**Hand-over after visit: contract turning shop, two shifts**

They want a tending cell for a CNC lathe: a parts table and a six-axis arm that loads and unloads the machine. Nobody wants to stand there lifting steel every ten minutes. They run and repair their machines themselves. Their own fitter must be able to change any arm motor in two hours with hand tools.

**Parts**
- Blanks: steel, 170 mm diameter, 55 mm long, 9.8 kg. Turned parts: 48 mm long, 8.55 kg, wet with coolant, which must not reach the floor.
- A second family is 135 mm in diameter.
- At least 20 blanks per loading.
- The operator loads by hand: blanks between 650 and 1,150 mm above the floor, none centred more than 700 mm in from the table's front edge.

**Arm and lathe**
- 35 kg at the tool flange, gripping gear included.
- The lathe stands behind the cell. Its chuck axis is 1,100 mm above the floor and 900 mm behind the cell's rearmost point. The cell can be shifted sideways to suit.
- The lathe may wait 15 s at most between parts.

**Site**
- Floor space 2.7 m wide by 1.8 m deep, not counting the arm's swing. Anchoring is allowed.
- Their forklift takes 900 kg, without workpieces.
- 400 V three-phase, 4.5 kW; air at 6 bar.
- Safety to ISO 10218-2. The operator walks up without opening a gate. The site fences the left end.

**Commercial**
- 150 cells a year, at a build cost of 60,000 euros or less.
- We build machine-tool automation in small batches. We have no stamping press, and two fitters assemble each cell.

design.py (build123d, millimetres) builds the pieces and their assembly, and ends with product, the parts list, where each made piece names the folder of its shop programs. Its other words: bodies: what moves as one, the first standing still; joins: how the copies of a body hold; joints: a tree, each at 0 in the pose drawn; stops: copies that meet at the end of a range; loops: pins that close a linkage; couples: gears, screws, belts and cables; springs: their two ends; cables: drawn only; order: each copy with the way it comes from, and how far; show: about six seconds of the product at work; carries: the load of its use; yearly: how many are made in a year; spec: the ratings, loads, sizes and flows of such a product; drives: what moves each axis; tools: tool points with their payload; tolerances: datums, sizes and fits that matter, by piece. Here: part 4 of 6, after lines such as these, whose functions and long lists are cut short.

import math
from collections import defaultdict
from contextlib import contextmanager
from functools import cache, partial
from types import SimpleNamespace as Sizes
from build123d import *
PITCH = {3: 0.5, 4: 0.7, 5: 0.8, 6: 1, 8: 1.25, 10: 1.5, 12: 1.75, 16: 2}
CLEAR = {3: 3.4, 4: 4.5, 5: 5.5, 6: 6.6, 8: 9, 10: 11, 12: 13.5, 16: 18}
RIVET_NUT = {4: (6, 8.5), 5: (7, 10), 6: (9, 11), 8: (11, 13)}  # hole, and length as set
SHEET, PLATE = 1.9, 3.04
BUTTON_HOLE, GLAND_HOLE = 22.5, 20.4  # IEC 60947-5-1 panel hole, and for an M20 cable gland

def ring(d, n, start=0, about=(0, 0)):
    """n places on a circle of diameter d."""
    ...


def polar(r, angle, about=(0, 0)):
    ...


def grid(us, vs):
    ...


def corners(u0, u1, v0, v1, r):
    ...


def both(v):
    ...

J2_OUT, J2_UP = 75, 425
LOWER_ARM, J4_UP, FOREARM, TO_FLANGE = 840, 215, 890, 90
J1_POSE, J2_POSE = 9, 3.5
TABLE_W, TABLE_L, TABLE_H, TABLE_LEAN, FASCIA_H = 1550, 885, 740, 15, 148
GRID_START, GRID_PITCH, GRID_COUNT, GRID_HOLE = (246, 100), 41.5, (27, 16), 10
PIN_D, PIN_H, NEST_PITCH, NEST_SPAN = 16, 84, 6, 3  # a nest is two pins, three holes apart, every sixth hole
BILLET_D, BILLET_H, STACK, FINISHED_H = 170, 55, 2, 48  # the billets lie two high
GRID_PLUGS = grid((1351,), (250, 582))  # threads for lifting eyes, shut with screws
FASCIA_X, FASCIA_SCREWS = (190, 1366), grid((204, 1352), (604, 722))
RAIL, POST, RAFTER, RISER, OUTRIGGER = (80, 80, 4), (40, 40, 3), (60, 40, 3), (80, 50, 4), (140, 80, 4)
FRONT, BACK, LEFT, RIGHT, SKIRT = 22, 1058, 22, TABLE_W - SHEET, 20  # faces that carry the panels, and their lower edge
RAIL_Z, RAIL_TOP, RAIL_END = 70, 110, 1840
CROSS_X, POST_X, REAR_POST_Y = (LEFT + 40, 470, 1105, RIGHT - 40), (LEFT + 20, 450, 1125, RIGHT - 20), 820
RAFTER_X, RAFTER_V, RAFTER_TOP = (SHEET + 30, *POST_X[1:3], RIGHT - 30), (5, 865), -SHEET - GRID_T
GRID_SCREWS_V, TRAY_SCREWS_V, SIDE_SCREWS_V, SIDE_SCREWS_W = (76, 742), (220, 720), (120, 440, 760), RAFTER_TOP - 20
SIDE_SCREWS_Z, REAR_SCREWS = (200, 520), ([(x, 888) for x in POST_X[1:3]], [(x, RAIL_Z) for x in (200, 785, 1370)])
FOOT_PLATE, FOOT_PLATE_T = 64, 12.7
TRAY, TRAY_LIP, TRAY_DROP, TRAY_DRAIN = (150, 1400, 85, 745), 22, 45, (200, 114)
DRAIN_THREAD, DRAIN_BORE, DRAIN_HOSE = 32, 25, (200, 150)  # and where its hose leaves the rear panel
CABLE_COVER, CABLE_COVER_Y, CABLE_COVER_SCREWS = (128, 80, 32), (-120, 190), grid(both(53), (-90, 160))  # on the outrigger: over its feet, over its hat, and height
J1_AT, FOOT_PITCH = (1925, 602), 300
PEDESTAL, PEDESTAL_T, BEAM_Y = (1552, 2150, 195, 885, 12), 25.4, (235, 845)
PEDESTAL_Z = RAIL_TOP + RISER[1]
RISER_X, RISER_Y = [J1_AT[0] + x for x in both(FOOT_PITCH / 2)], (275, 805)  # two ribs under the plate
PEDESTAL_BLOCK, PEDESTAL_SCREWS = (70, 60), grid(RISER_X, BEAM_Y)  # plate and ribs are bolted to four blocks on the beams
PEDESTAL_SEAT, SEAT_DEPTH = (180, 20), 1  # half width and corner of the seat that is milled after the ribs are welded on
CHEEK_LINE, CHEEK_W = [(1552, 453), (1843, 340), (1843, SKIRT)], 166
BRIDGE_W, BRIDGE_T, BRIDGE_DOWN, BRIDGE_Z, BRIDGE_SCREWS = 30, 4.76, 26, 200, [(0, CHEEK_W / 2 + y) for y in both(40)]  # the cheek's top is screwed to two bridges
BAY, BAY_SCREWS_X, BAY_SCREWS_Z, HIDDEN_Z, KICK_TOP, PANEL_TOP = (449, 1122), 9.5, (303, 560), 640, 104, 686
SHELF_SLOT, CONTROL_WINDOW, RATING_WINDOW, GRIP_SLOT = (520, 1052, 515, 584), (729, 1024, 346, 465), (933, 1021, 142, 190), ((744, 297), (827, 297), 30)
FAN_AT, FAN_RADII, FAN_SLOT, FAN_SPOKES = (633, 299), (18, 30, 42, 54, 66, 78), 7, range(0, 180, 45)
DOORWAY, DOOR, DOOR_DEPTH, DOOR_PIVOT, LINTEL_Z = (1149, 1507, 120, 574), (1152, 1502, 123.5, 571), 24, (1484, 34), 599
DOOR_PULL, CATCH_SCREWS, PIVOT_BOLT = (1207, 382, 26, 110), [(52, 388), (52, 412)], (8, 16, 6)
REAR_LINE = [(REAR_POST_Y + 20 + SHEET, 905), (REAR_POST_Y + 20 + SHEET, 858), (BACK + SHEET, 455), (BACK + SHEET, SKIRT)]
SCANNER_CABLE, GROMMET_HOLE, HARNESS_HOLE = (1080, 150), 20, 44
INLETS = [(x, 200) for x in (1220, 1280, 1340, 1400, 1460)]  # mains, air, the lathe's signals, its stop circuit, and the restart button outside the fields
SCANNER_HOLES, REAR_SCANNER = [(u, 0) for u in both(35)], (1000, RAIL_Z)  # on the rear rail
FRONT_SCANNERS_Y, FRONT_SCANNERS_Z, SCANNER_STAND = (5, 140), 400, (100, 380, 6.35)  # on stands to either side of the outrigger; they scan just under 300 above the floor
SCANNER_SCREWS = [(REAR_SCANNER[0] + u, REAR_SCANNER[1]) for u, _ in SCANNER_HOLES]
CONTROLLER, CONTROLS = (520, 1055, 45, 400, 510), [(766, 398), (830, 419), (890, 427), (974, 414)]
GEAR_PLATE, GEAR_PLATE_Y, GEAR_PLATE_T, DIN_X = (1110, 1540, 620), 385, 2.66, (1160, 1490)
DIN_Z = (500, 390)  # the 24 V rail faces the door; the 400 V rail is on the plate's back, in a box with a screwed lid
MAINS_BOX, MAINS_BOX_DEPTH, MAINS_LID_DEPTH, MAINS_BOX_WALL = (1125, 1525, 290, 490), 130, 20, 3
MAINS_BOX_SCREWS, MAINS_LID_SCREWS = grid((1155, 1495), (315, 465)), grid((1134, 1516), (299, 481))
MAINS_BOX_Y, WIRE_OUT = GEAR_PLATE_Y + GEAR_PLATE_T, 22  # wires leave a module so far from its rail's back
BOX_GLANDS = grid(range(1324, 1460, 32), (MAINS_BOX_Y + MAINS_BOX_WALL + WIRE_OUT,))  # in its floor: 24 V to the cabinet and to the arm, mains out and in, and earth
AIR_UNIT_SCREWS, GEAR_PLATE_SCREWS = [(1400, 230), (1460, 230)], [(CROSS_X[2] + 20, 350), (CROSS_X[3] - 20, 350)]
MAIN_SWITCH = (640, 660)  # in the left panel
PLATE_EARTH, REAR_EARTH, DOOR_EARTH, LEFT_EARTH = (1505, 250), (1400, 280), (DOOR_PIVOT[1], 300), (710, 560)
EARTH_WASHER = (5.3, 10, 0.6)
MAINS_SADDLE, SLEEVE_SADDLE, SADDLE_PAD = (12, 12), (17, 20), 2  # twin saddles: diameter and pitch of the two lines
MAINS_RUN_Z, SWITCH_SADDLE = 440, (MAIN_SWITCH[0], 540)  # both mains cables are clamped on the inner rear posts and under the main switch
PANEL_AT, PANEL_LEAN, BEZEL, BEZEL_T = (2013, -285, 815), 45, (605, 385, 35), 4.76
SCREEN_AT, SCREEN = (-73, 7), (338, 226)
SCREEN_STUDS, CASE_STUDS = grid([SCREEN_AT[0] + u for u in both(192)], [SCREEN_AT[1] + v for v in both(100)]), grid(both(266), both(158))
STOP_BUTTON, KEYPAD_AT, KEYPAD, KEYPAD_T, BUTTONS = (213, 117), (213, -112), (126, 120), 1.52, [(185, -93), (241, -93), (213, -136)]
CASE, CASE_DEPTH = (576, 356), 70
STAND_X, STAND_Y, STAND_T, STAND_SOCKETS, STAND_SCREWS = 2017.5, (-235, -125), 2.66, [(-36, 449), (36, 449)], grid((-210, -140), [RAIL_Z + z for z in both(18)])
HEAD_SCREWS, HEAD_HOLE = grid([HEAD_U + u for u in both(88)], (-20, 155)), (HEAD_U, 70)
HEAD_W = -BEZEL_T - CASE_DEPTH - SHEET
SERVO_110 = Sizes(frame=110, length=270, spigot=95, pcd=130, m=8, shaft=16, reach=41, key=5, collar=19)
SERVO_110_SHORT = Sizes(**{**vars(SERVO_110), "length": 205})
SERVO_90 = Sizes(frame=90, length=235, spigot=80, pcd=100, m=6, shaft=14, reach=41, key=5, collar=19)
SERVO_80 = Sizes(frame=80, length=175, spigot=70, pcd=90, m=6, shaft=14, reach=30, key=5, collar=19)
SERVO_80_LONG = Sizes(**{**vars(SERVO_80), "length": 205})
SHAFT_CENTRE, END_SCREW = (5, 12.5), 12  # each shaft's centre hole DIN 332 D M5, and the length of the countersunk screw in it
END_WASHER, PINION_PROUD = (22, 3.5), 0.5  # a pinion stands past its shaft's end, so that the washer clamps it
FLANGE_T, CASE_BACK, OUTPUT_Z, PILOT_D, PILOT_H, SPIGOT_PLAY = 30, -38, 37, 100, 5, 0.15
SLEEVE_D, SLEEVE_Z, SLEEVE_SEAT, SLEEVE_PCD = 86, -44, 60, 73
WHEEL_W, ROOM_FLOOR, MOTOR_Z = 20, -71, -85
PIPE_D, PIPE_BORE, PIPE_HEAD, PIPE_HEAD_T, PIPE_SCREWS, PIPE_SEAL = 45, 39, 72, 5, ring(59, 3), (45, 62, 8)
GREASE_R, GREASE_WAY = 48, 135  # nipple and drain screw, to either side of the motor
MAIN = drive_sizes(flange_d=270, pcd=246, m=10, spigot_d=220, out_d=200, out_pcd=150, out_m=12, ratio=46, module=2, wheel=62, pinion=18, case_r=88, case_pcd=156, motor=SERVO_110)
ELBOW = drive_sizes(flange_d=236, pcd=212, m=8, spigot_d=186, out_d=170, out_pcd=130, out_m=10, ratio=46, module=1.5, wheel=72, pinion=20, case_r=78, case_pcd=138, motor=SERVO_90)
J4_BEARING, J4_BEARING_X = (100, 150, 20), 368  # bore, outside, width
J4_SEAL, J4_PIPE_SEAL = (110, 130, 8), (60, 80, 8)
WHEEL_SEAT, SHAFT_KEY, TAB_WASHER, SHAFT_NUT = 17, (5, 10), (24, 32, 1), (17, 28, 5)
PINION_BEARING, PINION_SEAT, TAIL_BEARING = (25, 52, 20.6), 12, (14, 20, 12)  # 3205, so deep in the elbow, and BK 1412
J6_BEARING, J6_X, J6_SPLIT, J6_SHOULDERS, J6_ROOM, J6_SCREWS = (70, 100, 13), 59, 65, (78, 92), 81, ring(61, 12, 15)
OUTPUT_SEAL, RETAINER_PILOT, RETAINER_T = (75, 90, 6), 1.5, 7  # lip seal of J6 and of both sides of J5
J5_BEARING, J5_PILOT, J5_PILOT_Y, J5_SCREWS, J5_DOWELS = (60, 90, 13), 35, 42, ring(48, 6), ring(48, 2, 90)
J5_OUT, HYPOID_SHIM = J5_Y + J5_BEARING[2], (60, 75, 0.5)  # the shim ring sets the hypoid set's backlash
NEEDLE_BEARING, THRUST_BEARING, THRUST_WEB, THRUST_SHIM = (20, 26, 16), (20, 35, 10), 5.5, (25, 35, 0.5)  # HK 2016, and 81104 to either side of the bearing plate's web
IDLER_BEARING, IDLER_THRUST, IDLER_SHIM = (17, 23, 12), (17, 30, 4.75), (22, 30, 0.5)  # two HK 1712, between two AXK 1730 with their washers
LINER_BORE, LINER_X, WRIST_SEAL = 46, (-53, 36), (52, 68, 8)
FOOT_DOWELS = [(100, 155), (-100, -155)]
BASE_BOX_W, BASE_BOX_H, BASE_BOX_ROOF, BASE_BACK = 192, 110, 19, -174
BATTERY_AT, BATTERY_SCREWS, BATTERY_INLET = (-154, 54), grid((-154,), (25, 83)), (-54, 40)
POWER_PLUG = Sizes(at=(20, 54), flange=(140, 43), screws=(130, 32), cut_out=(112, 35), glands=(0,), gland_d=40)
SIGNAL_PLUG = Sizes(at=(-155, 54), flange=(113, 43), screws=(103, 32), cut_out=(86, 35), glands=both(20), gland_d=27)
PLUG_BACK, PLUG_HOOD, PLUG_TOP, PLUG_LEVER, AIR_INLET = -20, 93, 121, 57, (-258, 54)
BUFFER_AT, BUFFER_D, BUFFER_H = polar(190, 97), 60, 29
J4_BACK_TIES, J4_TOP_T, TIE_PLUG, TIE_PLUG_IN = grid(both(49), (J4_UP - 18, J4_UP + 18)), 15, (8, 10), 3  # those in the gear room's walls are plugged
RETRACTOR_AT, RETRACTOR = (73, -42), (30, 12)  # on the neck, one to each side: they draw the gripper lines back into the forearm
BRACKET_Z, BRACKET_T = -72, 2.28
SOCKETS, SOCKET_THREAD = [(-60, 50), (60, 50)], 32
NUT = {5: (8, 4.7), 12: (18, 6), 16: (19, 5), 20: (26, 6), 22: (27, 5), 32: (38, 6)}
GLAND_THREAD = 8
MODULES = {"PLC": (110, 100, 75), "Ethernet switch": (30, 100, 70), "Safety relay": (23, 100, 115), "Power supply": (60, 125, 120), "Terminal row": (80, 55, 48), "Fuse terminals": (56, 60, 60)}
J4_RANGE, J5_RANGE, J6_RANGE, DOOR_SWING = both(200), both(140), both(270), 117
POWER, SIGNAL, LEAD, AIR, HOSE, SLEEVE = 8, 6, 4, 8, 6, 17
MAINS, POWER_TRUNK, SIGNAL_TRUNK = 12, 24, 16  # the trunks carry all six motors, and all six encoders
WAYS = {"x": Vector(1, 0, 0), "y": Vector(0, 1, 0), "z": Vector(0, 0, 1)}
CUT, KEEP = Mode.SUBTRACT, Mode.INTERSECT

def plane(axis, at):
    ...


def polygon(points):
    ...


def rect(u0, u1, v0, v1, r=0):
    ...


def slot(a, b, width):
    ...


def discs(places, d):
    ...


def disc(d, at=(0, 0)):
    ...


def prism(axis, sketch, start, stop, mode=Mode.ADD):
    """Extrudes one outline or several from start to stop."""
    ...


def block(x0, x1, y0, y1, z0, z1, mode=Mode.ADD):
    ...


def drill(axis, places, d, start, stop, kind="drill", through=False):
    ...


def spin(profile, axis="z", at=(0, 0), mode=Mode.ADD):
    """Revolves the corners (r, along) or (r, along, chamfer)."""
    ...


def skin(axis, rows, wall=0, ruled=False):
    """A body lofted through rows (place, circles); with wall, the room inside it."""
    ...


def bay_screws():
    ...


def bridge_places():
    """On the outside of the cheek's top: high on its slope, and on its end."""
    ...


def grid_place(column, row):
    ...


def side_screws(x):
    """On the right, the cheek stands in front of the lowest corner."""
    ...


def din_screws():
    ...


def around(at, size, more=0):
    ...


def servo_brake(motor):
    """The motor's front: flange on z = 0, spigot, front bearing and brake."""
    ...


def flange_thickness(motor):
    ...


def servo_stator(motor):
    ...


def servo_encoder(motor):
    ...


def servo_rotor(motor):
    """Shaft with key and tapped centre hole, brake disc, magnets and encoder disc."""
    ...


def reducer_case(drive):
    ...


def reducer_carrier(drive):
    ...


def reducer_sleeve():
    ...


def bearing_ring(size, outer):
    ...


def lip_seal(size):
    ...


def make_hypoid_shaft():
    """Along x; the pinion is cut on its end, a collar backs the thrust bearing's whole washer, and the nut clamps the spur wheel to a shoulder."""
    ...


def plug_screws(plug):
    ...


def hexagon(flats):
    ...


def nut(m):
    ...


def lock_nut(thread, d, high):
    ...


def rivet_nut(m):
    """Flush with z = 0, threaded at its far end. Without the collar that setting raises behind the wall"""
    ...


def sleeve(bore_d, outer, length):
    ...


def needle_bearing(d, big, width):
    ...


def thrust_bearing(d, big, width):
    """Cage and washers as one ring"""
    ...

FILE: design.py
def saddle_holes(size, at=(0, 0)):
    return [(at[0] + u, at[1]) for u in both(sum(size) / 2 + 8)]


def saddle(size):
    """For two lines along y, on a rubber pad at z = 0."""
    d, half = size[0], sum(size) / 2
    with BuildPart() as part:
        prism("y", rect(*both(half + 1), -d, SADDLE_PAD + d + 1, d / 2 + 1), -6, 6)
        block(*both(half + 15), -6, 6, 0, SADDLE_PAD + 1)
        block(*both(half + 15), -6, 6, -d, 0, CUT)
        prism("y", slot(*[(u, SADDLE_PAD + d / 2) for u in both(size[1] / 2)], d), -6, 6, CUT)
        drill("z", saddle_holes(size), CLEAR[5], SADDLE_PAD + 1, 0)
    return part.part


def make_retractor():
    d, high = RETRACTOR
    with BuildPart() as reel:
        spin([(CLEAR[4] / 2, 0), (d / 2, 0, 1), (d / 2, high, 2), (CLEAR[4] / 2, high)])
    return reel.part


def make_grease_nipple():
    with BuildPart() as part:
        spin([(0, -5.5), (3, -5.5, 0.5), (3, 0), (2.2, 0), (2.2, 6), (3.25, 7.5), (2.2, 10.5), (0, 10.5)])
        prism("z", hexagon(7), 0, 3)
    return part.part


def make_tray_spacer():
    return sleeve(6.4, 12, TRAY_DROP)


def make_door_spacer():
    return sleeve(PIVOT_BOLT[0] + 0.2, 12, DOOR[2] - RAIL_TOP)


def grommet(hole):
    """Its groove takes sheet up to the valve bracket's thickness."""
    r, top = hole / 2, BRACKET_T
    with BuildPart() as part:
        spin([(r - 2, -2), (r, -2), (r + 0.8, -0.6), (r + 0.8, 0), (r, 0), (r, top), (r + 2, top), (r + 2, top + 2, 1), (r - 2, top + 2)])
    return part.part


def make_stud():
    with BuildPart() as stud:
        spin([(0, 0), (2.5, 0), (2.5, 15, 0.6), (0, 15)])
    return stud.part


def make_standoff():
    with BuildPart() as part:
        prism("z", hexagon(8), 0, CASE_DEPTH)
        drill("z", [(0, 0)], 5, 0, 14)
        drill("z", [(0, 0)], 5, CASE_DEPTH, CASE_DEPTH - 14)
    return part.part


def make_box_standoff():
    with BuildPart() as part:
        spin([(0, -10), (2.5, -10, 0.4), (2.5, 0), (0, 0)])
        prism("z", hexagon(8), 0, CASE_DEPTH)
        drill("z", [(0, 0)], 5, CASE_DEPTH, CASE_DEPTH - 14)
    return part.part


def make_levelling_foot():
    with BuildPart() as foot:
        spin([(0, 0), (32, 0), (32, 4), (14, 7), (9, 7), (9, 10.5), (6, 10.5), (6, 55, 1), (0, 55)])
    return foot.part


def panel_part(head, d=22, behind=34):
    """A control or socket for one round hole; the panel's face is z = 0."""
    with BuildPart() as part:
        spin([(0, -behind), (d / 2 - 2, -behind), (d / 2 - 2, -16), (d / 2, -16), (d / 2, 0), *head])
    return part.part


def make_stop_button():
    return panel_part([(15, 0), (15, 14), (12, 14), (12, 20), (25, 20), (25, 30, 3), (12, 34), (0, 35)], behind=48)


def push_button():
    return panel_part([(18, 0), (18, 8, 1.5), (13, 8), (13, 6), (12, 6), (12, 9, 1), (0, 9)], behind=44)


def make_start_button():
    return push_button()


def make_halt_button():
    return push_button()


def make_reset_button():
    return panel_part([(20, 0), (20, 10, 3), (0, 10)], behind=44)


def make_post_socket():
    return panel_part([(25, 0), (25, 12, 2), (15, 12), (15, 20, 2), (0, 20)])


def heavy_plug(plug):
    """Bulkhead housing, inserts, hood, glands and both closed levers as one"""
    length, width = plug.screws[0] - 10, plug.flange[1]
    with BuildPart() as part:
        prism("z", rect(*around(plug.at, (plug.flange[0] + 12, PLUG_LEVER)), 8), 16, 40)
        prism("z", rect(*around(plug.at, (plug.flange[0] + 2, width)), 3), 16, 40, CUT)
        prism("z", rect(*around(plug.at, (length - 70, PLUG_LEVER + 2))), 16, 40, CUT)
        prism("z", rect(*around(plug.at, plug.cut_out, -0.5), 2), PLUG_BACK, 0)
        prism("z", rect(*around(plug.at, plug.flange), 3), 0, 4)
        prism("z", rect(*around(plug.at, (length, width)), 5), 4, 50)
        add(skin("z", [(z, corners(*around(plug.at, (length - less, width)), 5)) for z, less in ((50, 0), (PLUG_HOOD, 16))], ruled=True))
        prism("z", discs([(plug.at[0] + u, plug.at[1]) for u in plug.glands], plug.gland_d), PLUG_HOOD, PLUG_TOP)
        drill("z", plug_screws(plug), CLEAR[4], 0, 4)
    return part.part


def make_air_bulkhead():
    with BuildPart() as part:
        spin([(AIR / 2, -20), (7, -20), (7, -16), (8, -16), (8, 0), (10, 0), (10, 6), (7, 6), (7, 16), (AIR / 2, 16)])
    return part.part


def make_inlet_gland():
    with BuildPart() as gland:
        spin([(0, -GLAND_THREAD), (10, -GLAND_THREAD, 0.8), (10, 0), (10.6, 0), (10.6, 10), (12.5, 10), (12.5, 27, 4), (0, 27)])
        prism("z", hexagon(25), 0, 6.5)
    return gland.part


def make_box_gland():
    with BuildPart() as gland:
        add(make_inlet_gland())
        drill("z", [(0, 0)], MAINS, -GLAND_THREAD, 27)
    return gland.part


def make_gland_nut():
    return nut(20)


def make_main_switch():
    with BuildPart() as switch:
        add(panel_part([(32, 0), (32, 10, 2), (0, 10)], behind=60))
        prism("z", slot((0, -26), (0, 26), 12), 10, 30)
    return switch.part


def make_tray_drain():
    with BuildPart() as drain:
        add(panel_part([(20, 0), (20, 1.5), (0, 1.5)], DRAIN_THREAD, 36))
        drill("z", [(0, 0)], DRAIN_BORE, 1.5, -36)
    return drain.part


def make_tool_socket():
    return panel_part([(26, 0), (26, 6), (20, 6), (20, 14), (25, 14), (25, 40), (23, 40), (23, 44), (26, 44), (26, 58, 2), (0, 58)], SOCKET_THREAD, 22)


def make_legend_plate():
    with BuildPart() as plate:
        prism("z", rect(-36, 36, -36, 36, 2), 0, 1)
        drill("z", [(0, 0)], BUTTON_HOLE, 0, 1)
    return plate.part


def make_touch_screen():
    with BuildPart() as screen:
        prism("z", rect(*around(SCREEN_AT, SCREEN), 3), -0.5, -BEZEL_T)
        prism("z", rect(*around(SCREEN_AT, (404, 250)), 6), -BEZEL_T, -BEZEL_T - 2)
        prism("z", rect(*around(SCREEN_AT, (360, 240)), 6), -BEZEL_T, -48)
        drill("z", SCREEN_STUDS, CLEAR[5], -BEZEL_T, -BEZEL_T - 2)
    return screen.part


def make_door_pull():
    """Snaps into the door, in the door's frame."""
    x, z, width, height = DOOR_PULL
    size = (width, height)
    with BuildPart() as pull:
        prism("z", rect(*around((x, -z), size, 3), 11), -2, 0)
        prism("z", rect(*around((x, -z), size, -0.2), 8), 0, 18)
        prism("y", [polygon([(x + s * (width / 2 - 1), SHEET), (x + s * (width / 2 + 0.5), SHEET), (x + s * (width / 2 - 1), 10)]) for s in (-1, 1)], -z - 20, -z + 20)
        prism("z", rect(*around((x, -z), size, -1.6), 6.6), -2, 16.5, CUT)
    return pull.part


def make_door_catch():
    x, y = POST_X[2] + POST[0] / 2, FRONT - SHEET + DOOR_DEPTH
    with BuildPart() as catch:
        block(x, x + 14, y, y + 16, CATCH_SCREWS[0][1] - 10, CATCH_SCREWS[1][1] + 10)
        drill("x", CATCH_SCREWS, CLEAR[4], x, x + 14)
    return catch.part


def controller_screws():
    return grid((CROSS_X[1] + 20, CROSS_X[2] - 20), (140, 350))


def make_controller_cabinet():
    x0, x1, y0, y1, top = CONTROLLER
    with BuildPart() as cabinet:
        block(x0, x1, y0, y1, RAIL_TOP, top)
        block(x0 + 1.5, x1 - 1.5, y0 + 1.5, y1 - 1.5, RAIL_TOP + 3, top - 1.5, CUT)
        block(x0 - 42, x1 + 42, 115, 375, RAIL_TOP, RAIL_TOP + 3)
        drill("z", controller_screws(), CLEAR[8], RAIL_TOP, RAIL_TOP + 3)
        drill("y", [FAN_AT], 150, y0, y0 + 1.5)
        prism("y", slot((900, 190), (1000, 190), 70), y1, y1 - 1.5, CUT)
        prism("y", [slot((560, z), (860, z), 8) for z in range(400, 480, 20)], y1, y1 - 1.5, CUT)
    return cabinet.part


def make_controller_fan():
    y = CONTROLLER[2] + 1.5
    with BuildPart() as fan:
        prism("y", rect(*around(FAN_AT, (166, 166)), 10), y, y + 50)
        drill("y", [FAN_AT], 150, y, y + 50)
        prism("y", [disc(60, FAN_AT)], y + 5, y + 50)
        prism("y", [polygon([polar(r, a + da, FAN_AT) for r, da in ((25, 0), (77, 5), (77, 45), (25, 30))]) for a in range(0, 360, 72)], y + 20, y + 23)
    return fan.part


def controller_module(x0, x1, depth, high, plugs):
    """Hangs on the cabinet's back wall, with its row of plugs in front."""
    back = CONTROLLER[3] - 1.5
    with BuildPart() as module:
        block(x0, x1, back - depth, back, *high)
        prism("y", [rect(x0 + (k + 0.2) * (x1 - x0) / plugs, x0 + (k + 0.8) * (x1 - x0) / plugs, high[0] + 15, high[0] + 40) for k in range(plugs)], back - depth, back - depth - 18)
    return module.part


def make_servo_amplifier():
    return controller_module(540, 800, 170, (140, 385), 6)


def make_main_processor():
    return controller_module(815, 885, 170, (240, 385), 2)


def make_stop_unit():
    return controller_module(900, 1040, 110, (260, 480), 3)


def make_control_plate():
    with BuildPart() as plate:
        prism("y", rect(*around(((CONTROL_WINDOW[0] + CONTROL_WINDOW[1]) / 2, (CONTROL_WINDOW[2] + CONTROL_WINDOW[3]) / 2), (315, 139))), CONTROLLER[2], FRONT + 1)
    return plate.part


def control(k, profile):
    with BuildPart() as part:
        spin([(r, FRONT + 1 - h, *more) for r, h, *more in [(0, 0), *profile]], "y", CONTROLS[k])
    return part.part


def make_mode_key():
    with BuildPart() as key:
        add(control(0, [(15, 0), (15, 10, 2), (0, 10)]))
        prism("x", slot((FRONT - 12, CONTROLS[0][1]), (FRONT - 24, CONTROLS[0][1]), 18), CONTROLS[0][0] - 1, CONTROLS[0][0] + 1)
    return key.part


def make_cycle_lamp():
    return control(1, [(16, 0), (16, 12, 3), (0, 12)])


def make_stop_collar():
    return control(2, [(30, 0), (30, 2), (0, 2)])


def make_controller_stop():
    with BuildPart() as button:
        spin([(0, FRONT - 1), (12, FRONT - 1), (12, FRONT - 16), (19, FRONT - 16), (19, FRONT - 28, 3), (0, FRONT - 30)], "y", CONTROLS[2])
    return button.part


def make_breaker_handle():
    x, z = CONTROLS[3]
    with BuildPart() as handle:
        add(control(3, [(30, 0), (30, 10, 2), (0, 10)]))
        prism("y", slot((x, z - 28), (x, z + 20), 12), FRONT - 8, FRONT - 30)
    return handle.part


def make_teach_pendant():
    top = CONTROLLER[4]
    with BuildPart() as pendant:
        prism("z", rect(825, 1045, 48, 340, 30), top, top + 55)
        fillet(pendant.edges().group_by(Axis.Z)[-1], 12)
        prism("z", rect(860, 1010, 190, 310, 4), top + 53, top + 55, CUT)
        prism("y", slot((885, top + 30), (985, top + 30), 10), 48, 52, CUT)
    return pendant.part


def make_din_rail():
    """EN 60715, 35 x 7.5, on the plate at y = 0."""
    with BuildPart() as part:
        prism("x", polygon([(0, -13.5), (0, 13.5), (-6.5, 13.5), (-6.5, 17.5), (-7.5, 17.5), (-7.5, 12.5), (-1, 12.5), (-1, -12.5), (-7.5, -12.5), (-7.5, -17.5), (-6.5, -17.5), (-6.5, -13.5)]), *DIN_X)
        drill("y", [(x, 0) for x, _ in din_screws()[::2]], CLEAR[5], 0, -1)
    return part.part


def rail_module(name):
    width, high, depth = MODULES[name]
    with BuildPart() as module:
        prism("x", polygon([(-4, -high / 2), (-4, high / 2), (-0.7 * depth, high / 2), (-0.7 * depth, 0.3 * high), (-depth, 0.3 * high), (-depth, -0.3 * high), (-0.7 * depth, -0.3 * high), (-0.7 * depth, -high / 2)]), 0, width)
        block(0, width, -7.5, -6.5, -17.5, 17.5, CUT)
        block(0, width, -7.5, 0, -15, 15, CUT)
    return module.part


def box_half(start, stop, floor):
    """A half of the mains box, with a post in each corner; floor is the level of its closed face."""
    x0, x1, z0, z1 = MAINS_BOX
    wall, rim = MAINS_BOX_WALL, start + stop - floor
    prism("y", rect(*MAINS_BOX, 9), start, stop)
    prism("y", rect(x0 + wall, x1 - wall, z0 + wall, z1 - wall, 6), rim, floor + math.copysign(wall, rim - floor), CUT)
    prism("y", discs(MAINS_LID_SCREWS, 14), start, stop)


def make_mains_box():
    rim = MAINS_BOX_Y + MAINS_BOX_DEPTH
    with BuildPart() as box:
        box_half(MAINS_BOX_Y, rim, MAINS_BOX_Y)
        drill("y", MAINS_BOX_SCREWS + din_screws()[1::2], CLEAR[5], MAINS_BOX_Y, MAINS_BOX_Y + MAINS_BOX_WALL)
        drill("y", MAINS_LID_SCREWS, 4, rim, rim - 14)
        drill("z", BOX_GLANDS, GLAND_HOLE, MAINS_BOX[2], MAINS_BOX[2] + MAINS_BOX_WALL)
    return box.part


def make_mains_box_lid():
    rim = MAINS_BOX_Y + MAINS_BOX_DEPTH
    with BuildPart() as lid:
        box_half(rim, rim + MAINS_LID_DEPTH, rim + MAINS_LID_DEPTH)
        drill("y", MAINS_LID_SCREWS, CLEAR[4], rim, rim + MAINS_LID_DEPTH)
    return lid.part


def make_air_unit():
    (x0, z), (x1, _), y = *AIR_UNIT_SCREWS, GEAR_PLATE_Y
    with BuildPart() as unit:
        block(x0 - 10, x1 + 10, y - 3, y, z - 10, z + 10)
        block(x0 + 8, x1 - 8, y - 50, y, z - 24, z + 16)
        spin([(0, z - 100), (14, z - 100), (19, z - 85), (19, z), (15, z), (15, z + 50, 2), (0, z + 50)], "z", ((x0 + x1) / 2, y - 28))
        prism("y", disc(34, ((x0 + x1) / 2, z - 4)), y - 50, y - 66)
        drill("y", AIR_UNIT_SCREWS, CLEAR[5], y, y - 3)
    return unit.part


def make_safety_scanner():
    """Its back lies on z = 0, and its window stands above the two screws, along y."""
    with BuildPart() as scanner:
        block(-45, 45, -12, 20, 0, 4)
        block(-45, 45, 14, 79, 0, 95)
        spin([(0, 50), (34, 50), (34, 79), (44, 124), (44, 134, 3), (0, 134)], "y", (0, 54))
        drill("z", SCANNER_HOLES, CLEAR[6], 0, 4)
    return scanner.part


def make_solenoid_valve():
    with BuildPart() as valve:
        block(-36, 36, -12, 12, 0, 5)
        block(-23, 23, -12, 12, 0, 42)
        block(-22, -4, -10, 10, 42, 72)
        block(4, 22, -10, 10, 42, 72)
        drill("z", [(x, 0) for x in both(30)], CLEAR[4], 0, 5)
    return valve.part


def make_battery_box():
    with BuildPart() as box:
        prism("z", rect(*around(BATTERY_AT, (34, 68)), 5), BASE_BOX_H, BASE_BOX_H + 3)
        prism("z", rect(*around(BATTERY_AT, (34, 48)), 5), BASE_BOX_H, BASE_BOX_H + 28)
        drill("z", BATTERY_SCREWS, CLEAR[4], BASE_BOX_H, BASE_BOX_H + 3)
    return box.part


def make_stop_buffer():
    with BuildPart() as buffer:
        spin([(0, -20), (8, -20, 1), (8, 0), (BUFFER_D / 2, 0), (BUFFER_D / 2, BUFFER_H, 4), (0, BUFFER_H)])
    return buffer.part


def make_tie_plug():
    m, length = TIE_PLUG
    with BuildPart() as plug:
        spin([(0, -length), (m / 2, -length, PITCH[m] / 2), (m / 2, 0), (0, 0)])
        prism("z", hexagon(m / 2), 0, -m / 2, CUT)
    return plug.part


def make_crown_plug():
    with BuildPart() as plug:
        spin([(0, -12), (6, -12, 0.8), (6, 0), (11, 0), (11, 4), (0, 4)])
        prism("z", hexagon(19), 4, 16)
    return plug.part


make_j1_motor_brake, make_j1_motor_stator, make_j1_motor_encoder, make_j1_motor_rotor = (partial(part, SERVO_110_SHORT) for part in (servo_brake, servo_stator, servo_encoder, servo_rotor))
make_j2_motor_brake, make_j2_motor_stator, make_j2_motor_encoder, make_j2_motor_rotor = (partial(part, SERVO_110) for part in (servo_brake, servo_stator, servo_encoder, servo_rotor))
make_j3_motor_brake, make_j3_motor_stator, make_j3_motor_encoder, make_j3_motor_rotor = (partial(part, SERVO_90) for part in (servo_brake, servo_stator, servo_encoder, servo_rotor))
make_wrist_motor_brake, make_wrist_motor_stator, make_wrist_motor_encoder, make_wrist_motor_rotor = (partial(part, SERVO_80) for part in (servo_brake, servo_stator, servo_encoder, servo_rotor))
make_j5_motor_brake, make_j5_motor_stator, make_j5_motor_encoder, make_j5_motor_rotor = (partial(part, SERVO_80_LONG) for part in (servo_brake, servo_stator, servo_encoder, servo_rotor))
make_main_reducer_case, make_main_reducer_carrier, make_main_reducer_sleeve = partial(reducer_case, MAIN), partial(reducer_carrier, MAIN), reducer_sleeve

make_elbow_reducer_case, make_elbow_reducer_carrier, make_elbow_reducer_sleeve = partial(reducer_case, ELBOW), partial(reducer_carrier, ELBOW), reducer_sleeve
make_j4_bearing_inner, make_j4_bearing_outer = (partial(bearing_ring, J4_BEARING, outer) for outer in (False, True))
make_j5_bearing_inner, make_j5_bearing_outer = (partial(bearing_ring, J5_BEARING, outer) for outer in (False, True))
make_j6_bearing_inner, make_j6_bearing_outer = (partial(bearing_ring, J6_BEARING, outer) for outer in (False, True))
make_pinion_bearing_inner, make_pinion_bearing_outer = (partial(bearing_ring, PINION_BEARING, outer) for outer in (False, True))
make_needle_bearing, make_idler_bearing = (partial(needle_bearing, *size) for size in (NEEDLE_BEARING, IDLER_BEARING))
make_thrust_bearing, make_idler_thrust_bearing = (partial(thrust_bearing, *size) for size in (THRUST_BEARING, IDLER_THRUST))
make_pipe_seal, make_j4_seal, make_j4_pipe_seal, make_wrist_seal, make_output_seal = (partial(lip_seal, size) for size in (PIPE_SEAL, J4_SEAL, J4_PIPE_SEAL, WRIST_SEAL, OUTPUT_SEAL))
make_shaft_nut = partial(lock_nut, *SHAFT_NUT)
make_idler_shim, make_hypoid_shim, make_thrust_shim, make_earth_washer = (partial(sleeve, *size) for size in (IDLER_SHIM, HYPOID_SHIM, THRUST_SHIM, EARTH_WASHER))
make_grommet, make_harness_grommet = (partial(grommet, hole) for hole in (GROMMET_HOLE, HARNESS_HOLE))
make_mains_saddle, make_sleeve_saddle = (partial(saddle, size) for size in (MAINS_SADDLE, SLEEVE_SADDLE))
make_power_plug, make_signal_plug = (partial(heavy_plug, plug) for plug in (POWER_PLUG, SIGNAL_PLUG))
make_bulkhead_nut = partial(nut, 16)
make_plc, make_ethernet_switch, make_safety_relay, make_power_supply, make_terminal_row, make_fuse_terminals = (partial(rail_module, name) for name in MODULES)
make_rivet_nut_m4, make_rivet_nut_m5, make_rivet_nut_m6, make_rivet_nut_m8 = (partial(rivet_nut, m) for m in RIVET_NUT)
make_j5_hypoid_shaft = make_j6_hypoid_shaft = make_hypoid_shaft


# ---------------------------------------------------------------- Putting it together
PLACES, BODIES, ORDER = defaultdict(list), defaultdict(list, frame=[]), [[]]
JOINS, JOINTS, COUPLES, LOOPS, STOPS, SPRINGS, DRIVES, CABLES = [], [], [], [], [], [], [], []

CELL = Location()
TABLE = Pos(0, 0, TABLE_H) * Rot(TABLE_LEAN, 0, 0)
PANEL = Pos(*PANEL_AT) * Rot(PANEL_LEAN, 0, 0)
BASE = Pos(*J1_AT, PEDESTAL_Z + PEDESTAL_T - SEAT_DEPTH) * Rot(0, 0, 180)
TURRET = BASE * Rot(0, 0, -J1_POSE)
SHOULDER = TURRET * Pos(J2_OUT, 0, J2_UP)
LOWER = SHOULDER * Rot(0, -J2_POSE, 0)
UPPER = LOWER * Pos(0, 0, LOWER_ARM) * Rot(0, J2_POSE, 0)
FORE = UPPER * Pos(0, 0, J4_UP)
WRIST = FORE * Pos(FOREARM, 0, 0)
FAR = WRIST * Rot(180, 0, 0)


def copies(name, piece):
    return [at * piece for at in PLACES[name]]


def point(frame, *p):
    return [round(v, 4) for v in (frame * Pos(*p)).position]


def heading(frame, *v):
    return [round(c, 6) for c in (frame * Pos(*v)).position - frame.position]


def facing(frame, way, level, at=(0, 0)):
    """A place on a face across an axis, with its z along that axis ("+x") or against it ("-x")."""
    face = plane(way[1], level)
    return frame * Plane(face.from_local_coords(at), face.x_dir, WAYS[way[1]] * (1 if way[0] == "+" else -1)).location


def place(name, body, at):
    PLACES[name].append(at)
    BODIES[body].append(f"{name}-{len(PLACES[name])}")
    return BODIES[body][-1]


def step(put, frame, *moves):
    """One step of the order; the moves lead from its place outward."""
    path = [heading(frame, *move) for move in moves]
    way = {"path": path} if len(path) > 1 else {"from": [round(c, 6) for c in Vector(*path[0]).normalized()], "travel": round(Vector(*path[0]).length, 1)} if path else {}
    ORDER[-1].append({"put": put, **way})
    return put


def join(kind, copy, *others):
    JOINS.extend([copy, other, kind] for other in others)


def fit(name, body, at, *moves, **joins):
    copy, = step([place(name, body, at)], at, *moves)
    for kind, others in joins.items():
        join(kind, copy, *([others] if isinstance(others, str) else others))
    return copy


def fit_all(name, body, places, *moves):
    return step([place(name, body, at) for at in places], places[0], *moves)


def screws(size, body, frame, way, seat, places, *moves, out=0):
    """Their heads look along way. They leave by their length, or by out, and then by the moves."""
    name = size if size.startswith("Button") else f"Screw {size}"
    first = WAYS[way[1]] * (out or int(size.split("x")[-1]) + 2) * (1 if way[0] == "+" else -1)
    return step([place(name, body, facing(frame, way, seat, at)) for at in places], frame, first, *moves)


def bearing(name, at, inner_body, outer_body, *moves):
    return step([place(f"{name} inner", inner_body, at), place(f"{name} outer", outer_body, at)], at, *moves)


@contextmanager
def group(name, frame=CELL, *moves):
    """What is fitted inside is built aside, and then put in as one."""
    ORDER.append([])
    yield
    steps = ORDER.pop()
    ORDER[-1].append({"group": name, "steps": steps})
    step([f"@{name}"], frame, *moves)


def hinge(name, on, moves, at, axis=(0, 0, 1), kind="hinge", **more):
    JOINTS.append({"name": name, "type": kind, "on": on, "moves": moves, "at": point(at, 0, 0, 0), "axis": heading(at, *axis), **more})


def couple(follows, drive, ratio, *between, **more):
    COUPLES.append({"follows": follows, "drive": drive, "ratio": ratio, "between": list(between), **more})


def female(m, axis, places, start, stop, pitch=None):
    return [{"male": False, "d": m, "pitch": pitch or PITCH.get(m, 1.5), "from": list(plane(axis, start).from_local_coords(at)), "to": list(plane(axis, stop).from_local_coords(at))} for at in places]


def male(m, start, stop, axis="z", pitch=None):
    return [{**thread, "male": True} for thread in female(m, axis, [(0, 0)], start, stop, pitch)]


def panel_control(name, body, at, through, nut="Panel nut", high=NUT[22][1]):
    """Goes in from the front of a panel, and is held by a nut behind it."""
    fit(name, body, at, (0, 0, 65))
    fit(nut, body, at * Pos(0, 0, -through - high) * Rot(0, 0, 90), (0, 0, -50))


def rivet_nuts(m, host, frame, way, face, places, body="frame"):
    for nut in fit_all(f"Rivet nut M{m}", body, [facing(frame, way, face, at) for at in places], (0, 0, RIVET_NUT[m][1] + 2)):
        join("crimp", nut, host)


def earth_stud(host, body, at, through):
    """Pressed in from the sheet's far face. Its nut clamps the lugs of the earth leads onto a toothed washer, where the sheet is masked from the paint."""
    fit("Stud", body, at, (0, 0, -20), press=host)
    fit("Earth washer", body, at * Pos(0, 0, through), (0, 0, 15))
    fit("Earth nut", body, at * Pos(0, 0, through + EARTH_WASHER[2]), (0, 0, 15))


# ---------------------------------------------------------------- The table
SCANNERS = [facing(CELL, "+y", BACK + SHEET, REAR_SCANNER) * Rot(0, 0, 180),
            *(facing(CELL, way, STAND_X + x, (y, FRONT_SCANNERS_Z)) * Rot(0, 0, turn)
              for way, x, y, turn in zip(("-x", "+x"), both(OUTRIGGER[0] / 2 + SCANNER_STAND[2]), FRONT_SCANNERS_Y, (0, 180)))]


def weld_frame():
    tube = lambda name, x, y, z, move, to: fit(name, "frame", Pos(x, y, z), move, weld=to)
    down, half = (0, 0, 100), RAIL[0] / 2
    front = fit("Front rail", "frame", Pos(0, FRONT + half, RAIL_Z))
    cross = [tube("Cross rail", x, 0, RAIL_Z, down, front) for x in CROSS_X]
    rear = tube("Rear rail", 0, BACK - half, RAIL_Z, down, cross)
    beams = [tube("Pedestal beam", 0, y, RAIL_Z, down, cross[-1]) for y in BEAM_Y]
    outrigger = tube("Outrigger", STAND_X, 0, RAIL_Z, down, beams[0])
    for x, y in PEDESTAL_SCREWS:
        tube("Pedestal block", x, y, RAIL_TOP, down, beams[BEAM_Y.index(y)])
    for at in SCANNERS[1:]:
        fit("Scanner stand", "frame", at, (0, 0, 20), weld=outrigger)
    feet = [((x, y), rail) for y, rail in ((FRONT + half, front), (BACK - half, rear)) for x in CROSS_X[::3]]
    feet += [*(((PEDESTAL[1] - 50, y), beam) for y, beam in zip(BEAM_Y, beams)), ((STAND_X, STAND_Y[1]), outrigger)]
    for (at, under), lug in zip(feet, (45, 135, -45, -135, 0, 0, 90)):
        fit("Foot plate", "frame", Pos(*at, RAIL_Z - half) * Rot(0, 0, lug), (0, 0, -20), weld=under)
    fronts = [tube(name, x, FRONT + POST[1] / 2, 0, down, front) for name, x in zip(("Corner post", "Bay post", "Bay post", "Corner post"), POST_X)]
    rears = [tube("Rear post", x, REAR_POST_Y, 0, down, rail) for x, rail in zip(POST_X, cross)]
    lintel = tube("Lintel", 0, FRONT + POST[1] / 2, LINTEL_Z, (0, -60, 0), fronts[2:])
    rafters = []
    for name, x, *posts in zip(("Outer rafter", "Inner rafter", "Inner rafter", "Outer rafter"), RAFTER_X, fronts, rears):
        rafters += [fit(name, "frame", TABLE * Pos(x, 0, RAFTER_TOP - RAFTER[1] / 2), down, weld=posts)]
    for y, way, rail in ((FRONT, 1, front), (BACK, -1, rear)):
        near = min(y, y + way * CHEEK_W)
        outer = tube("Cheek side", 0, y - SHEET * (way > 0), 0, (0, -way * 50, 0), rail)
        bridges = [fit("Cheek bridge", "frame", Pos(0, near) * at * Pos(0, 0, -SHEET), (0, 0, 60), weld=outer) for at in bridge_places()]
        tube("Cheek side", 0, y + way * CHEEK_W - SHEET * (way < 0), 0, (0, 0, 500), bridges)
        fit("Cheek top", "frame", Pos(0, near), (60, 0, 60), (0, 0, 450))
        for at in bridge_places():
            screws("Button screw M6x10", "frame", Pos(0, near) * at, "+z", 0, BRIDGE_SCREWS)
    for k, (at, _) in enumerate(feet):
        with group(f"foot {k + 1}", CELL, (0, 0, -60)):
            fit("Levelling foot", "frame", Pos(*at))
            fit("Foot nut", "frame", Pos(*at, RAIL_Z - half - FOOT_PLATE_T - NUT[12][1]), (0, 0, 50))
    rivet_nuts(6, outrigger, Pos(STAND_X, 0), "+z", RAIL_TOP, CABLE_COVER_SCREWS)
    rivet_nuts(6, front, CELL, "-y", FRONT, grid(bay_screws(), (RAIL_Z,)))
    rivet_nuts(6, front, CELL, "+z", RAIL_TOP, [DOOR_PIVOT])
    rivet_nuts(6, lintel, CELL, "-z", LINTEL_Z - POST[1] / 2, [DOOR_PIVOT])
    rivet_nuts(6, rear, CELL, "+y", BACK, REAR_SCREWS[1] + SCANNER_SCREWS)
    rivet_nuts(4, fronts[2], CELL, "+x", POST_X[2] + POST[0] / 2, CATCH_SCREWS)
    for x, rail in list(zip(CROSS_X, cross))[1:]:
        rivet_nuts(8, rail, CELL, "+z", RAIL_TOP, [at for at in controller_screws() + GEAR_PLATE_SCREWS if abs(at[0] - x) < half])
    for k, way, x, side in ((0, "-x", LEFT, -1), (3, "+x", RIGHT, 1)):
        rivet_nuts(8, outrigger, CELL, way, STAND_X + side * OUTRIGGER[0] / 2, STAND_SCREWS)
        rivet_nuts(6, fronts[k], CELL, way, x, side_screws(x)[:-2])
        rivet_nuts(6, rears[k], CELL, way, x, side_screws(x)[-2:])
        rivet_nuts(6, rafters[k], TABLE, way, RAFTER_X[k] + side * RAFTER[0] / 2, [(v, SIDE_SCREWS_W) for v in SIDE_SCREWS_V])
    for k, x, hidden, behind in zip((1, 2), bay_screws(), hidden_screws(), REAR_SCREWS[0]):
        rivet_nuts(6, fronts[k], CELL, "-y", FRONT, [*grid((x,), BAY_SCREWS_Z), hidden])
        rivet_nuts(6, rears[k], CELL, "+y", REAR_POST_Y + POST[1] / 2, [behind])
        rivet_nuts(5, rears[k], post_saddle(POST_X[k]), "+z", 0, saddle_holes(MAINS_SADDLE))
        rivet_nuts(6, rafters[k], TABLE, "+z", RAFTER_TOP, grid((POST_X[k],), GRID_SCREWS_V))
        rivet_nuts(6, rafters[k], TABLE, "-z", RAFTER_TOP - RAFTER[1], grid((POST_X[k],), TRAY_SCREWS_V))


def fit_pedestal():
    """Plate and ribs are welded and milled apart from the frame. They are shimmed level on its four blocks; the shims are left out"""
    with group("pedestal", CELL, (0, 0, 100)):
        plate = fit("Pedestal plate", "frame", Pos(0, 0, PEDESTAL_Z))
        for x in RISER_X:
            fit("Riser", "frame", Pos(x, 0, PEDESTAL_Z - RISER[1] / 2), (0, 0, -60), weld=plate)
        for dowel in fit_all("Dowel 12x40", "frame", [BASE * Pos(*at, -20) for at in FOOT_DOWELS], (0, 0, 30)):
            join("press", dowel, plate)
    screws("M16x60", "frame", CELL, "+z", PEDESTAL_Z + PEDESTAL_T, PEDESTAL_SCREWS)


def post_saddle(x):
    return facing(CELL, "-y", REAR_POST_Y - POST[1] / 2, (x, MAINS_RUN_Z)) * Rot(0, 0, 90)


def hidden_screws():
    """Hold the left and the right panel to the bay posts, behind the fascia."""
    return [(POST_X[1] - BAY_SCREWS_X, HIDDEN_Z), (POST_X[2] + BAY_SCREWS_X, HIDDEN_Z)]


def fit_rail(at, *names):
    rail, x = fit("DIN rail", "frame", at, (0, -20, 0)), DIN_X[0] + 30
    for name in names:
        fit(name, "frame", at * Pos(x, 0, 0), (DIN_X[1] - x + 5, 0, 0), clamp=rail)  # it snaps on by its spring clip
        x += MODULES[name][0] + 8


def fit_switchgear():
    floor, rim = MAINS_BOX_Y + MAINS_BOX_WALL, MAINS_BOX_Y + MAINS_BOX_DEPTH
    with group("switchgear", CELL, (0, 0, 2), (0, 60, 0), (-900, 0, 0)):
        plate = fit("Switchgear plate", "frame", CELL)
        rivet_nuts(5, plate, CELL, "-y", GEAR_PLATE_Y, AIR_UNIT_SCREWS + din_screws()[::2])
        rivet_nuts(5, plate, CELL, "+y", MAINS_BOX_Y, MAINS_BOX_SCREWS + din_screws()[1::2])
        earth_stud(plate, "frame", facing(CELL, "+y", GEAR_PLATE_Y, PLATE_EARTH), GEAR_PLATE_T)
        with group("24 V rail", CELL, (0, -20, 0)):
            fit_rail(Pos(0, GEAR_PLATE_Y, DIN_Z[0]), "PLC", "Ethernet switch", "Safety relay")
        screws("Button screw M5x12", "frame", CELL, "-y", GEAR_PLATE_Y - 1, din_screws()[::2])
        with group("mains box", CELL, (0, 30, 0)):
            fit("Mains box", "frame", CELL)
            for at in BOX_GLANDS:
                panel_control("Box gland", "frame", facing(CELL, "-z", MAINS_BOX[2], at), MAINS_BOX_WALL, "Gland nut", NUT[20][1])
        screws("Button screw M5x16", "frame", CELL, "+y", floor, MAINS_BOX_SCREWS, out=MAINS_BOX_DEPTH + 20)
        with group("400 V rail", CELL, (0, MAINS_BOX_DEPTH + 20, 0)):
            fit_rail(Pos(sum(DIN_X), floor, DIN_Z[1]) * Rot(0, 0, 180), "Terminal row", "Fuse terminals", "Power supply")
        screws("Button screw M5x16", "frame", CELL, "+y", floor + 1, din_screws()[1::2], out=MAINS_BOX_DEPTH + 20)
        fit("Mains box lid", "frame", CELL, (0, 20, 0))
        screws("M4x30", "frame", CELL, "+y", rim + MAINS_LID_DEPTH, MAINS_LID_SCREWS)
        fit("Air unit", "frame", CELL, (0, -20, 0))
        screws("Button screw M5x16", "frame", CELL, "-y", GEAR_PLATE_Y - 3, AIR_UNIT_SCREWS)
    screws("Button screw M8x16", "frame", CELL, "+z", RAIL_TOP + GEAR_PLATE_T, GEAR_PLATE_SCREWS, (-400, -400, 0))
    for at in map(post_saddle, POST_X[1:3]):
        fit("Mains saddle", "frame", at, (0, 0, 20))
        screws("Button screw M5x16", "frame", at, "+z", SADDLE_PAD + 1, saddle_holes(MAINS_SADDLE))


def fit_left_panel():
    outside, at = LEFT - SHEET, facing(CELL, "+x", LEFT, SWITCH_SADDLE)
    with group("left panel", CELL, (-40, -40, 0)):
        panel = fit("Left panel", "frame", CELL)
        earth_stud(panel, "frame", facing(CELL, "+x", outside, LEFT_EARTH), SHEET)
        for stud in fit_all("Stud", "frame", [at * Pos(*p, -SHEET) for p in saddle_holes(MAINS_SADDLE)], (0, 0, -20)):
            join("press", stud, panel)
        fit("Mains saddle", "frame", at, (0, 0, 20))
        fit_all("Saddle nut", "frame", [at * Pos(*p, SADDLE_PAD + 1) for p in saddle_holes(MAINS_SADDLE)], (0, 0, 15))
        panel_control("Main switch", "frame", facing(CELL, "-x", outside, MAIN_SWITCH), SHEET)
    screws("Button screw M6x16", "frame", CELL, "-x", outside, side_screws(LEFT))


def fit_scanner(at, screw, *moves):
    fit("Safety scanner", "frame", at, *moves)
    screws(screw, "frame", at, "+z", 4, SCANNER_HOLES)


CONTROLLER_PARTS = ("Controller cabinet", "Controller fan", "Servo amplifier", "Main processor", "Stop unit", "Control plate", "Mode key", "Cycle lamp", "Stop collar", "Controller stop", "Breaker handle")


def fit_cabinet():
    face, tray_at = FRONT - SHEET, TABLE * Pos(0, 0, RAFTER_TOP - RAFTER[1] - TRAY_DROP - SHEET)
    fit_switchgear()
    with group("drip tray", tray_at, (0, 40, 0), (0, 0, -35), (-1500, 0, 0)):
        fit("Drip tray", "frame", tray_at)
        panel_control("Tray drain", "frame", tray_at * Pos(*TRAY_DRAIN, SHEET), SHEET, "Socket nut", NUT[DRAIN_THREAD][1])
    fit_all("Tray spacer", "frame", [tray_at * Pos(*at, SHEET) for at in grid(POST_X[1:3], TRAY_SCREWS_V)], (45, 0, 0), (0, 0, 100))
    screws("M6x60", "frame", tray_at, "-z", 0, grid(POST_X[1:3], TRAY_SCREWS_V))
    cabinet, *_ = step([place(name, "frame", CELL) for name in CONTROLLER_PARTS], CELL, (0, -450, 0))
    screws("Button screw M8x16", "frame", CELL, "+z", RAIL_TOP + 3, controller_screws())
    fit("Teach pendant", "frame", CELL, (0, -350, 0), rests=cabinet)
    fit("Door catch", "frame", CELL, (30, 0, 0))
    screws("M4x25", "frame", CELL, "+x", POST_X[2] + POST[0] / 2 + 14, CATCH_SCREWS)
    fit("Right panel", "frame", CELL, (0, -1100, 0))
    screws("Button screw M6x16", "frame", CELL, "+x", TABLE_W, side_screws(RIGHT))
    fit("Door spacer", "frame", Pos(*DOOR_PIVOT, RAIL_TOP), (0, 0, 10), (0, -40, 0))
    door_at = facing(CELL, "+y", face)
    with group("door", CELL, (0, -60, 0)):
        door = fit("Door", "door", door_at)
        fit("Door pull", "door", door_at, (0, 0, -25), snap=door)
        earth_stud(door, "door", facing(CELL, "-x", DOOR[1], DOOR_EARTH), SHEET)
    for way, z, out in (("+z", RAIL_TOP, 30), ("-z", LINTEL_Z - POST[1] / 2, -30)):
        step([place("Pivot bolt", "frame", facing(CELL, way, z, DOOR_PIVOT))], CELL, (0, 0, out), (-35, 100, 0), (0, 0, 900))
    hinge("door", "frame", "door", Pos(*DOOR_PIVOT, DOOR[2]), range=[0, DOOR_SWING], holds_by="hand")  # the magnet keeps it shut
    STOPS.extend([{"joint": "door", "at": 0, "between": [door, "Door catch-1"]}, {"joint": "door", "at": DOOR_SWING, "between": [door, "Right panel-1"]}])
    fit_left_panel()
    fit("Controller cover", "frame", CELL, (0, -60, 0))
    fit("Kick plate", "frame", CELL, (0, -20, 0))
    screws("Button screw M6x16", "frame", CELL, "-y", face, grid(bay_screws(), (*BAY_SCREWS_Z, RAIL_Z)) + hidden_screws())
    with group("rear panel", CELL, (0, 100, 0)):
        panel = fit("Rear panel", "frame", CELL)
        fit("Grommet", "frame", facing(CELL, "+y", BACK, SCANNER_CABLE), (0, 0, 10), snap=panel)
        earth_stud(panel, "frame", facing(CELL, "-y", BACK + SHEET, REAR_EARTH), SHEET)
        for at in INLETS:
            panel_control("Inlet gland", "frame", facing(CELL, "+y", BACK + SHEET, at), SHEET, "Gland nut", NUT[20][1])
    for places, y in zip(REAR_SCREWS, (REAR_LINE[0][0], BACK + SHEET)):
        screws("Button screw M6x16", "frame", CELL, "+y", y, places)
    fit_scanner(SCANNERS[0], "Button screw M6x20", (0, 0, 30))


def fit_table_top():
    surface = TABLE * Pos(0, 0, -SHEET)
    plate = fit("Grid plate", "frame", TABLE * Pos(0, 0, RAFTER_TOP), (0, 0, 50))
    screws("Button screw M6x20", "frame", surface, "+z", 0, grid(POST_X[1:3], GRID_SCREWS_V))
    screws("Button screw M8x12", "frame", surface, "+z", 0, GRID_PLUGS)
    cover, = step([place("Top cover", "frame", surface)], CELL, (0, 0, 250))
    rivet_nuts(4, cover, CELL, "-y", 0, FASCIA_SCREWS)
    for way, x in (("-x", 0), ("+x", TABLE_W)):
        screws("Button screw M6x16", "frame", TABLE, way, x, [(v, SIDE_SCREWS_W) for v in SIDE_SCREWS_V])
    fit("Fascia plate", "frame", CELL, (0, -20, 0))
    screws("Button screw M4x10", "frame", CELL, "-y", -SHEET, FASCIA_SCREWS)
    nests = grid(range(0, 4 * NEST_PITCH, NEST_PITCH), range(0, 3 * NEST_PITCH, NEST_PITCH))
    for pin in fit_all("Locating pin", "frame", [surface * Pos(*grid_place(column + k, row)) for column, row in nests for k in (0, NEST_SPAN)], (0, 0, 20)):
        join("rests", pin, plate)
    rise = math.sqrt(((BILLET_D + PIN_D) / 2) ** 2 - (NEST_SPAN * GRID_PITCH / 2) ** 2)
    for column, row in nests:
        at, under = surface * Pos(*grid_place(column + NEST_SPAN / 2, row)) * Pos(0, rise), plate
        for k, name in enumerate(["Billet"] * STACK if column or row else ["Finished part"]):
            under = fit(name, "frame", at * Pos(0, 0, k * BILLET_H), (0, 0, 120), rests=under)


def fit_operator_panel():
    stand, floor = Pos(STAND_X, 0, 0), PANEL * Pos(0, 0, HEAD_W)
    fit("Cable cover", "frame", stand * Pos(0, 0, RAIL_TOP), (0, 0, 10), (0, -400, 0))
    screws("Button screw M6x16", "frame", stand, "+z", RAIL_TOP + SHEET, CABLE_COVER_SCREWS)
    for at in SCANNERS[1:]:
        fit_scanner(at, "Button screw M6x10", (0, -180, 0))
    with group("panel post", CELL, (0, -150, 0)):
        post = fit("Panel post", "frame", stand)
        rivet_nuts(6, fit("Post head", "frame", PANEL, (0, 0, 30), weld=post), PANEL, "+z", HEAD_W, HEAD_SCREWS)
        for at in STAND_SOCKETS:
            panel_control("Post socket", "frame", facing(stand, "-y", STAND_Y[0], at), STAND_T)
    for way, x in zip(("-x", "+x"), both(OUTRIGGER[0] / 2 + STAND_T)):
        screws("Button screw M8x16", "frame", stand, way, x, STAND_SCREWS)
    fit("Panel case", "frame", floor, (0, 0, 30))
    screws("Button screw M6x16", "frame", floor, "+z", SHEET, HEAD_SCREWS)
    with group("panel front", PANEL, (0, 0, 100)):
        bezel = fit("Bezel", "frame", PANEL)
        for stud in fit_all("Stud", "frame", [facing(PANEL, "-z", 0, at) for at in SCREEN_STUDS + CASE_STUDS], (0, 0, -20)):
            join("press", stud, bezel)
        fit("Touch screen", "frame", PANEL, (0, 0, -30))
        fit_all("Screen nut", "frame", [facing(PANEL, "-z", -BEZEL_T - 2, at) for at in SCREEN_STUDS], (0, 0, 15))
        fit_all("Standoff", "frame", [facing(PANEL, "-z", -BEZEL_T, at) for at in CASE_STUDS], (0, 0, 15))
        fit("Legend plate", "frame", PANEL * Pos(*STOP_BUTTON), (0, 0, 10), glue=bezel)
        panel_control("Stop button", "frame", PANEL * Pos(*STOP_BUTTON, 1), BEZEL_T + 1)
        fit("Keypad plate", "frame", PANEL, (0, 0, 10))
        for name, at in zip(("Start button", "Halt button", "Reset button"), BUTTONS):
            panel_control(name, "frame", PANEL * Pos(*at, KEYPAD_T), BEZEL_T + KEYPAD_T)
    screws("Button screw M5x8", "frame", floor, "-z", 0, CASE_STUDS)


# ---------------------------------------------------------------- The arm
# Its socket screws are class 12.9, set with thread locker; the faces round the gear rooms are closed with flange sealant.
def fit_motor(joint, kind, motor, body, at, turn, pinion, screw, *moves):
    """With its pinion, which is turned so that it meshes. The brake holds the shaft while the end screw is tightened, with thread locker. Returns the pinion."""
    rotor, shaft, end = f"{joint} rotor", at * Rot(0, 0, turn), motor.reach + PINION_PROUD
    with group(f"{joint} motor", at, *moves):
        _, stator, _, magnets = step([*(place(f"{kind} motor {part}", body, at) for part in ("brake", "stator", "encoder")), place(f"{kind} motor rotor", rotor, shaft)], at)
        copy = fit(pinion, rotor, shaft, (0, 0, 40))
        fit("End washer", rotor, shaft * Pos(0, 0, end), (0, 0, 10))
        fit(f"Countersunk screw M{SHAFT_CENTRE[0]}x{END_SCREW}", rotor, shaft * Pos(0, 0, end + END_WASHER[1]), (0, 0, END_SCREW + 2))
    screws(screw, body, at, "-z", -flange_thickness(motor), ring(motor.pcd, 4, 45))
    hinge(rotor, body, rotor, at)
    DRIVES.append({"joint": joint, "by": [stator, magnets], **RATINGS[joint], "brake": True})
    return copy


def fit_spur_wheel(name, body, at, shaft, back):
    """Keyed, and clamped by a nut that its tab washer locks. Returns the wheel."""
    fit("Shaft key", body, at * Pos(back, 0, 0), (0, 6, 0), press=shaft)
    wheel = fit(name, body, at, (-40, 0, 0))
    fit("Tab washer", body, facing(at, "-x", back), (0, 0, 22))
    fit("Shaft nut", body, facing(at, "-x", back - TAB_WASHER[2]), (0, 0, 22))
    return wheel


def fit_clamp(body, at, *moves):
    fit("Harness clamp", body, at, *moves)


# Rated torque in N m: the motor's, times the ratio, times 0.85 through a cycloidal reducer.
# J4: 3.18 x 3 x 34 x 0.72 gives 233; J5: 4.77 x 56/27 x 36 x 0.68 gives 242. These efficiencies take in the spur stage, and a friction of 0.05 on the hypoid pinions' leads of 7 and 6 degrees.
# J6 is rated lower, for its bevel teeth. Peak: what reducer or gears allow, under three times rated.
# Speed in degrees a second, reached at part load: 4750 rpm of the J1 and J2 motors, 5520 of J3, 5950 of J4, 4360 of J5 and 5250 of J6.
RATINGS = {joint: {"rated": rated, "peak": peak, "speed": speed} for joint, rated, peak, speed in
           (("J1", 860, 2500, 180), ("J2", 1880, 2940, 180), ("J3", 900, 1225, 200), ("J4", 220, 360, 350), ("J5", 220, 360, 350), ("J6", 90, 150, 400))}
RATINGS["J6"]["with"] = "J5"
BOX_FACE = facing(BASE, "-x", BASE_BACK) * Rot(0, 0, 180)
SOCKET_FACE = BOX_FACE * Pos(0, 0, SHEET + CASE_DEPTH)


def fit_reducer(joint, kind, drive, case_body, case_at, carrier_body, carrier_at, *moves):
    """With cable pipe and centre gear. Returns its case and that gear."""
    shaft = f"{joint} input"
    with group(f"{joint} reducer", case_at, *moves):
        case, carrier, sleeve = step([place(f"{kind} reducer case", case_body, case_at), place(f"{kind} reducer carrier", carrier_body, carrier_at), place(f"{kind} reducer sleeve", shaft, case_at)], case_at)
        head = OUTPUT_Z + PILOT_H + PIPE_HEAD_T
        pipe = fit("Cable pipe", carrier_body, carrier_at, (0, 0, 140))
        screws("M4x12", carrier_body, carrier_at, "+z", head, PIPE_SCREWS)
        fit("Harness bush", carrier_body, carrier_at * Pos(0, 0, head), (0, 0, 25), press=pipe)
        wheel = fit(f"{kind} centre gear", shaft, case_at, (0, 0, -50))
        screws("M5x25", shaft, case_at, "-z", SLEEVE_Z - WHEEL_W + 5.5, ring(SLEEVE_PCD, 6))
    hinge(shaft, case_body, shaft, case_at)
    couple(shaft, joint, -drive.ratio, sleeve, carrier, unit=True)
    return case, wheel


def flange_screws(drive, body, at):
    screws(f"M{drive.m}x35", body, at, "+z", FLANGE_T - drive.m, ring(drive.pcd, 12, 15))


def pipe_seal(body, at, housing):
    fit("Pipe seal", body, at * Pos(0, 0, ROOM_FLOOR - PIPE_SEAL[2]), (0, 0, 90), press=housing)


def main_motor(joint, kind, drive, body, at, clock, wheel):
    screw = "M8x25" if drive is MAIN else "M6x20"
    fit("Grease nipple", body, facing(at, "-z", MOTOR_Z, polar(GREASE_R, GREASE_WAY)), (0, 0, 10))
    screws("Button screw M6x10", body, at, "-z", MOTOR_Z, [polar(GREASE_R, -GREASE_WAY)])
    pinion = fit_motor(joint, joint, drive.motor, body, at * Pos(drive.centres, 0, MOTOR_Z) * Rot(0, 0, clock), 180 - clock + 180 / drive.pinion, f"{kind} pinion", screw, (0, 0, -350))
    couple(f"{joint} rotor", f"{joint} input", -drive.wheel / drive.pinion, pinion, wheel)
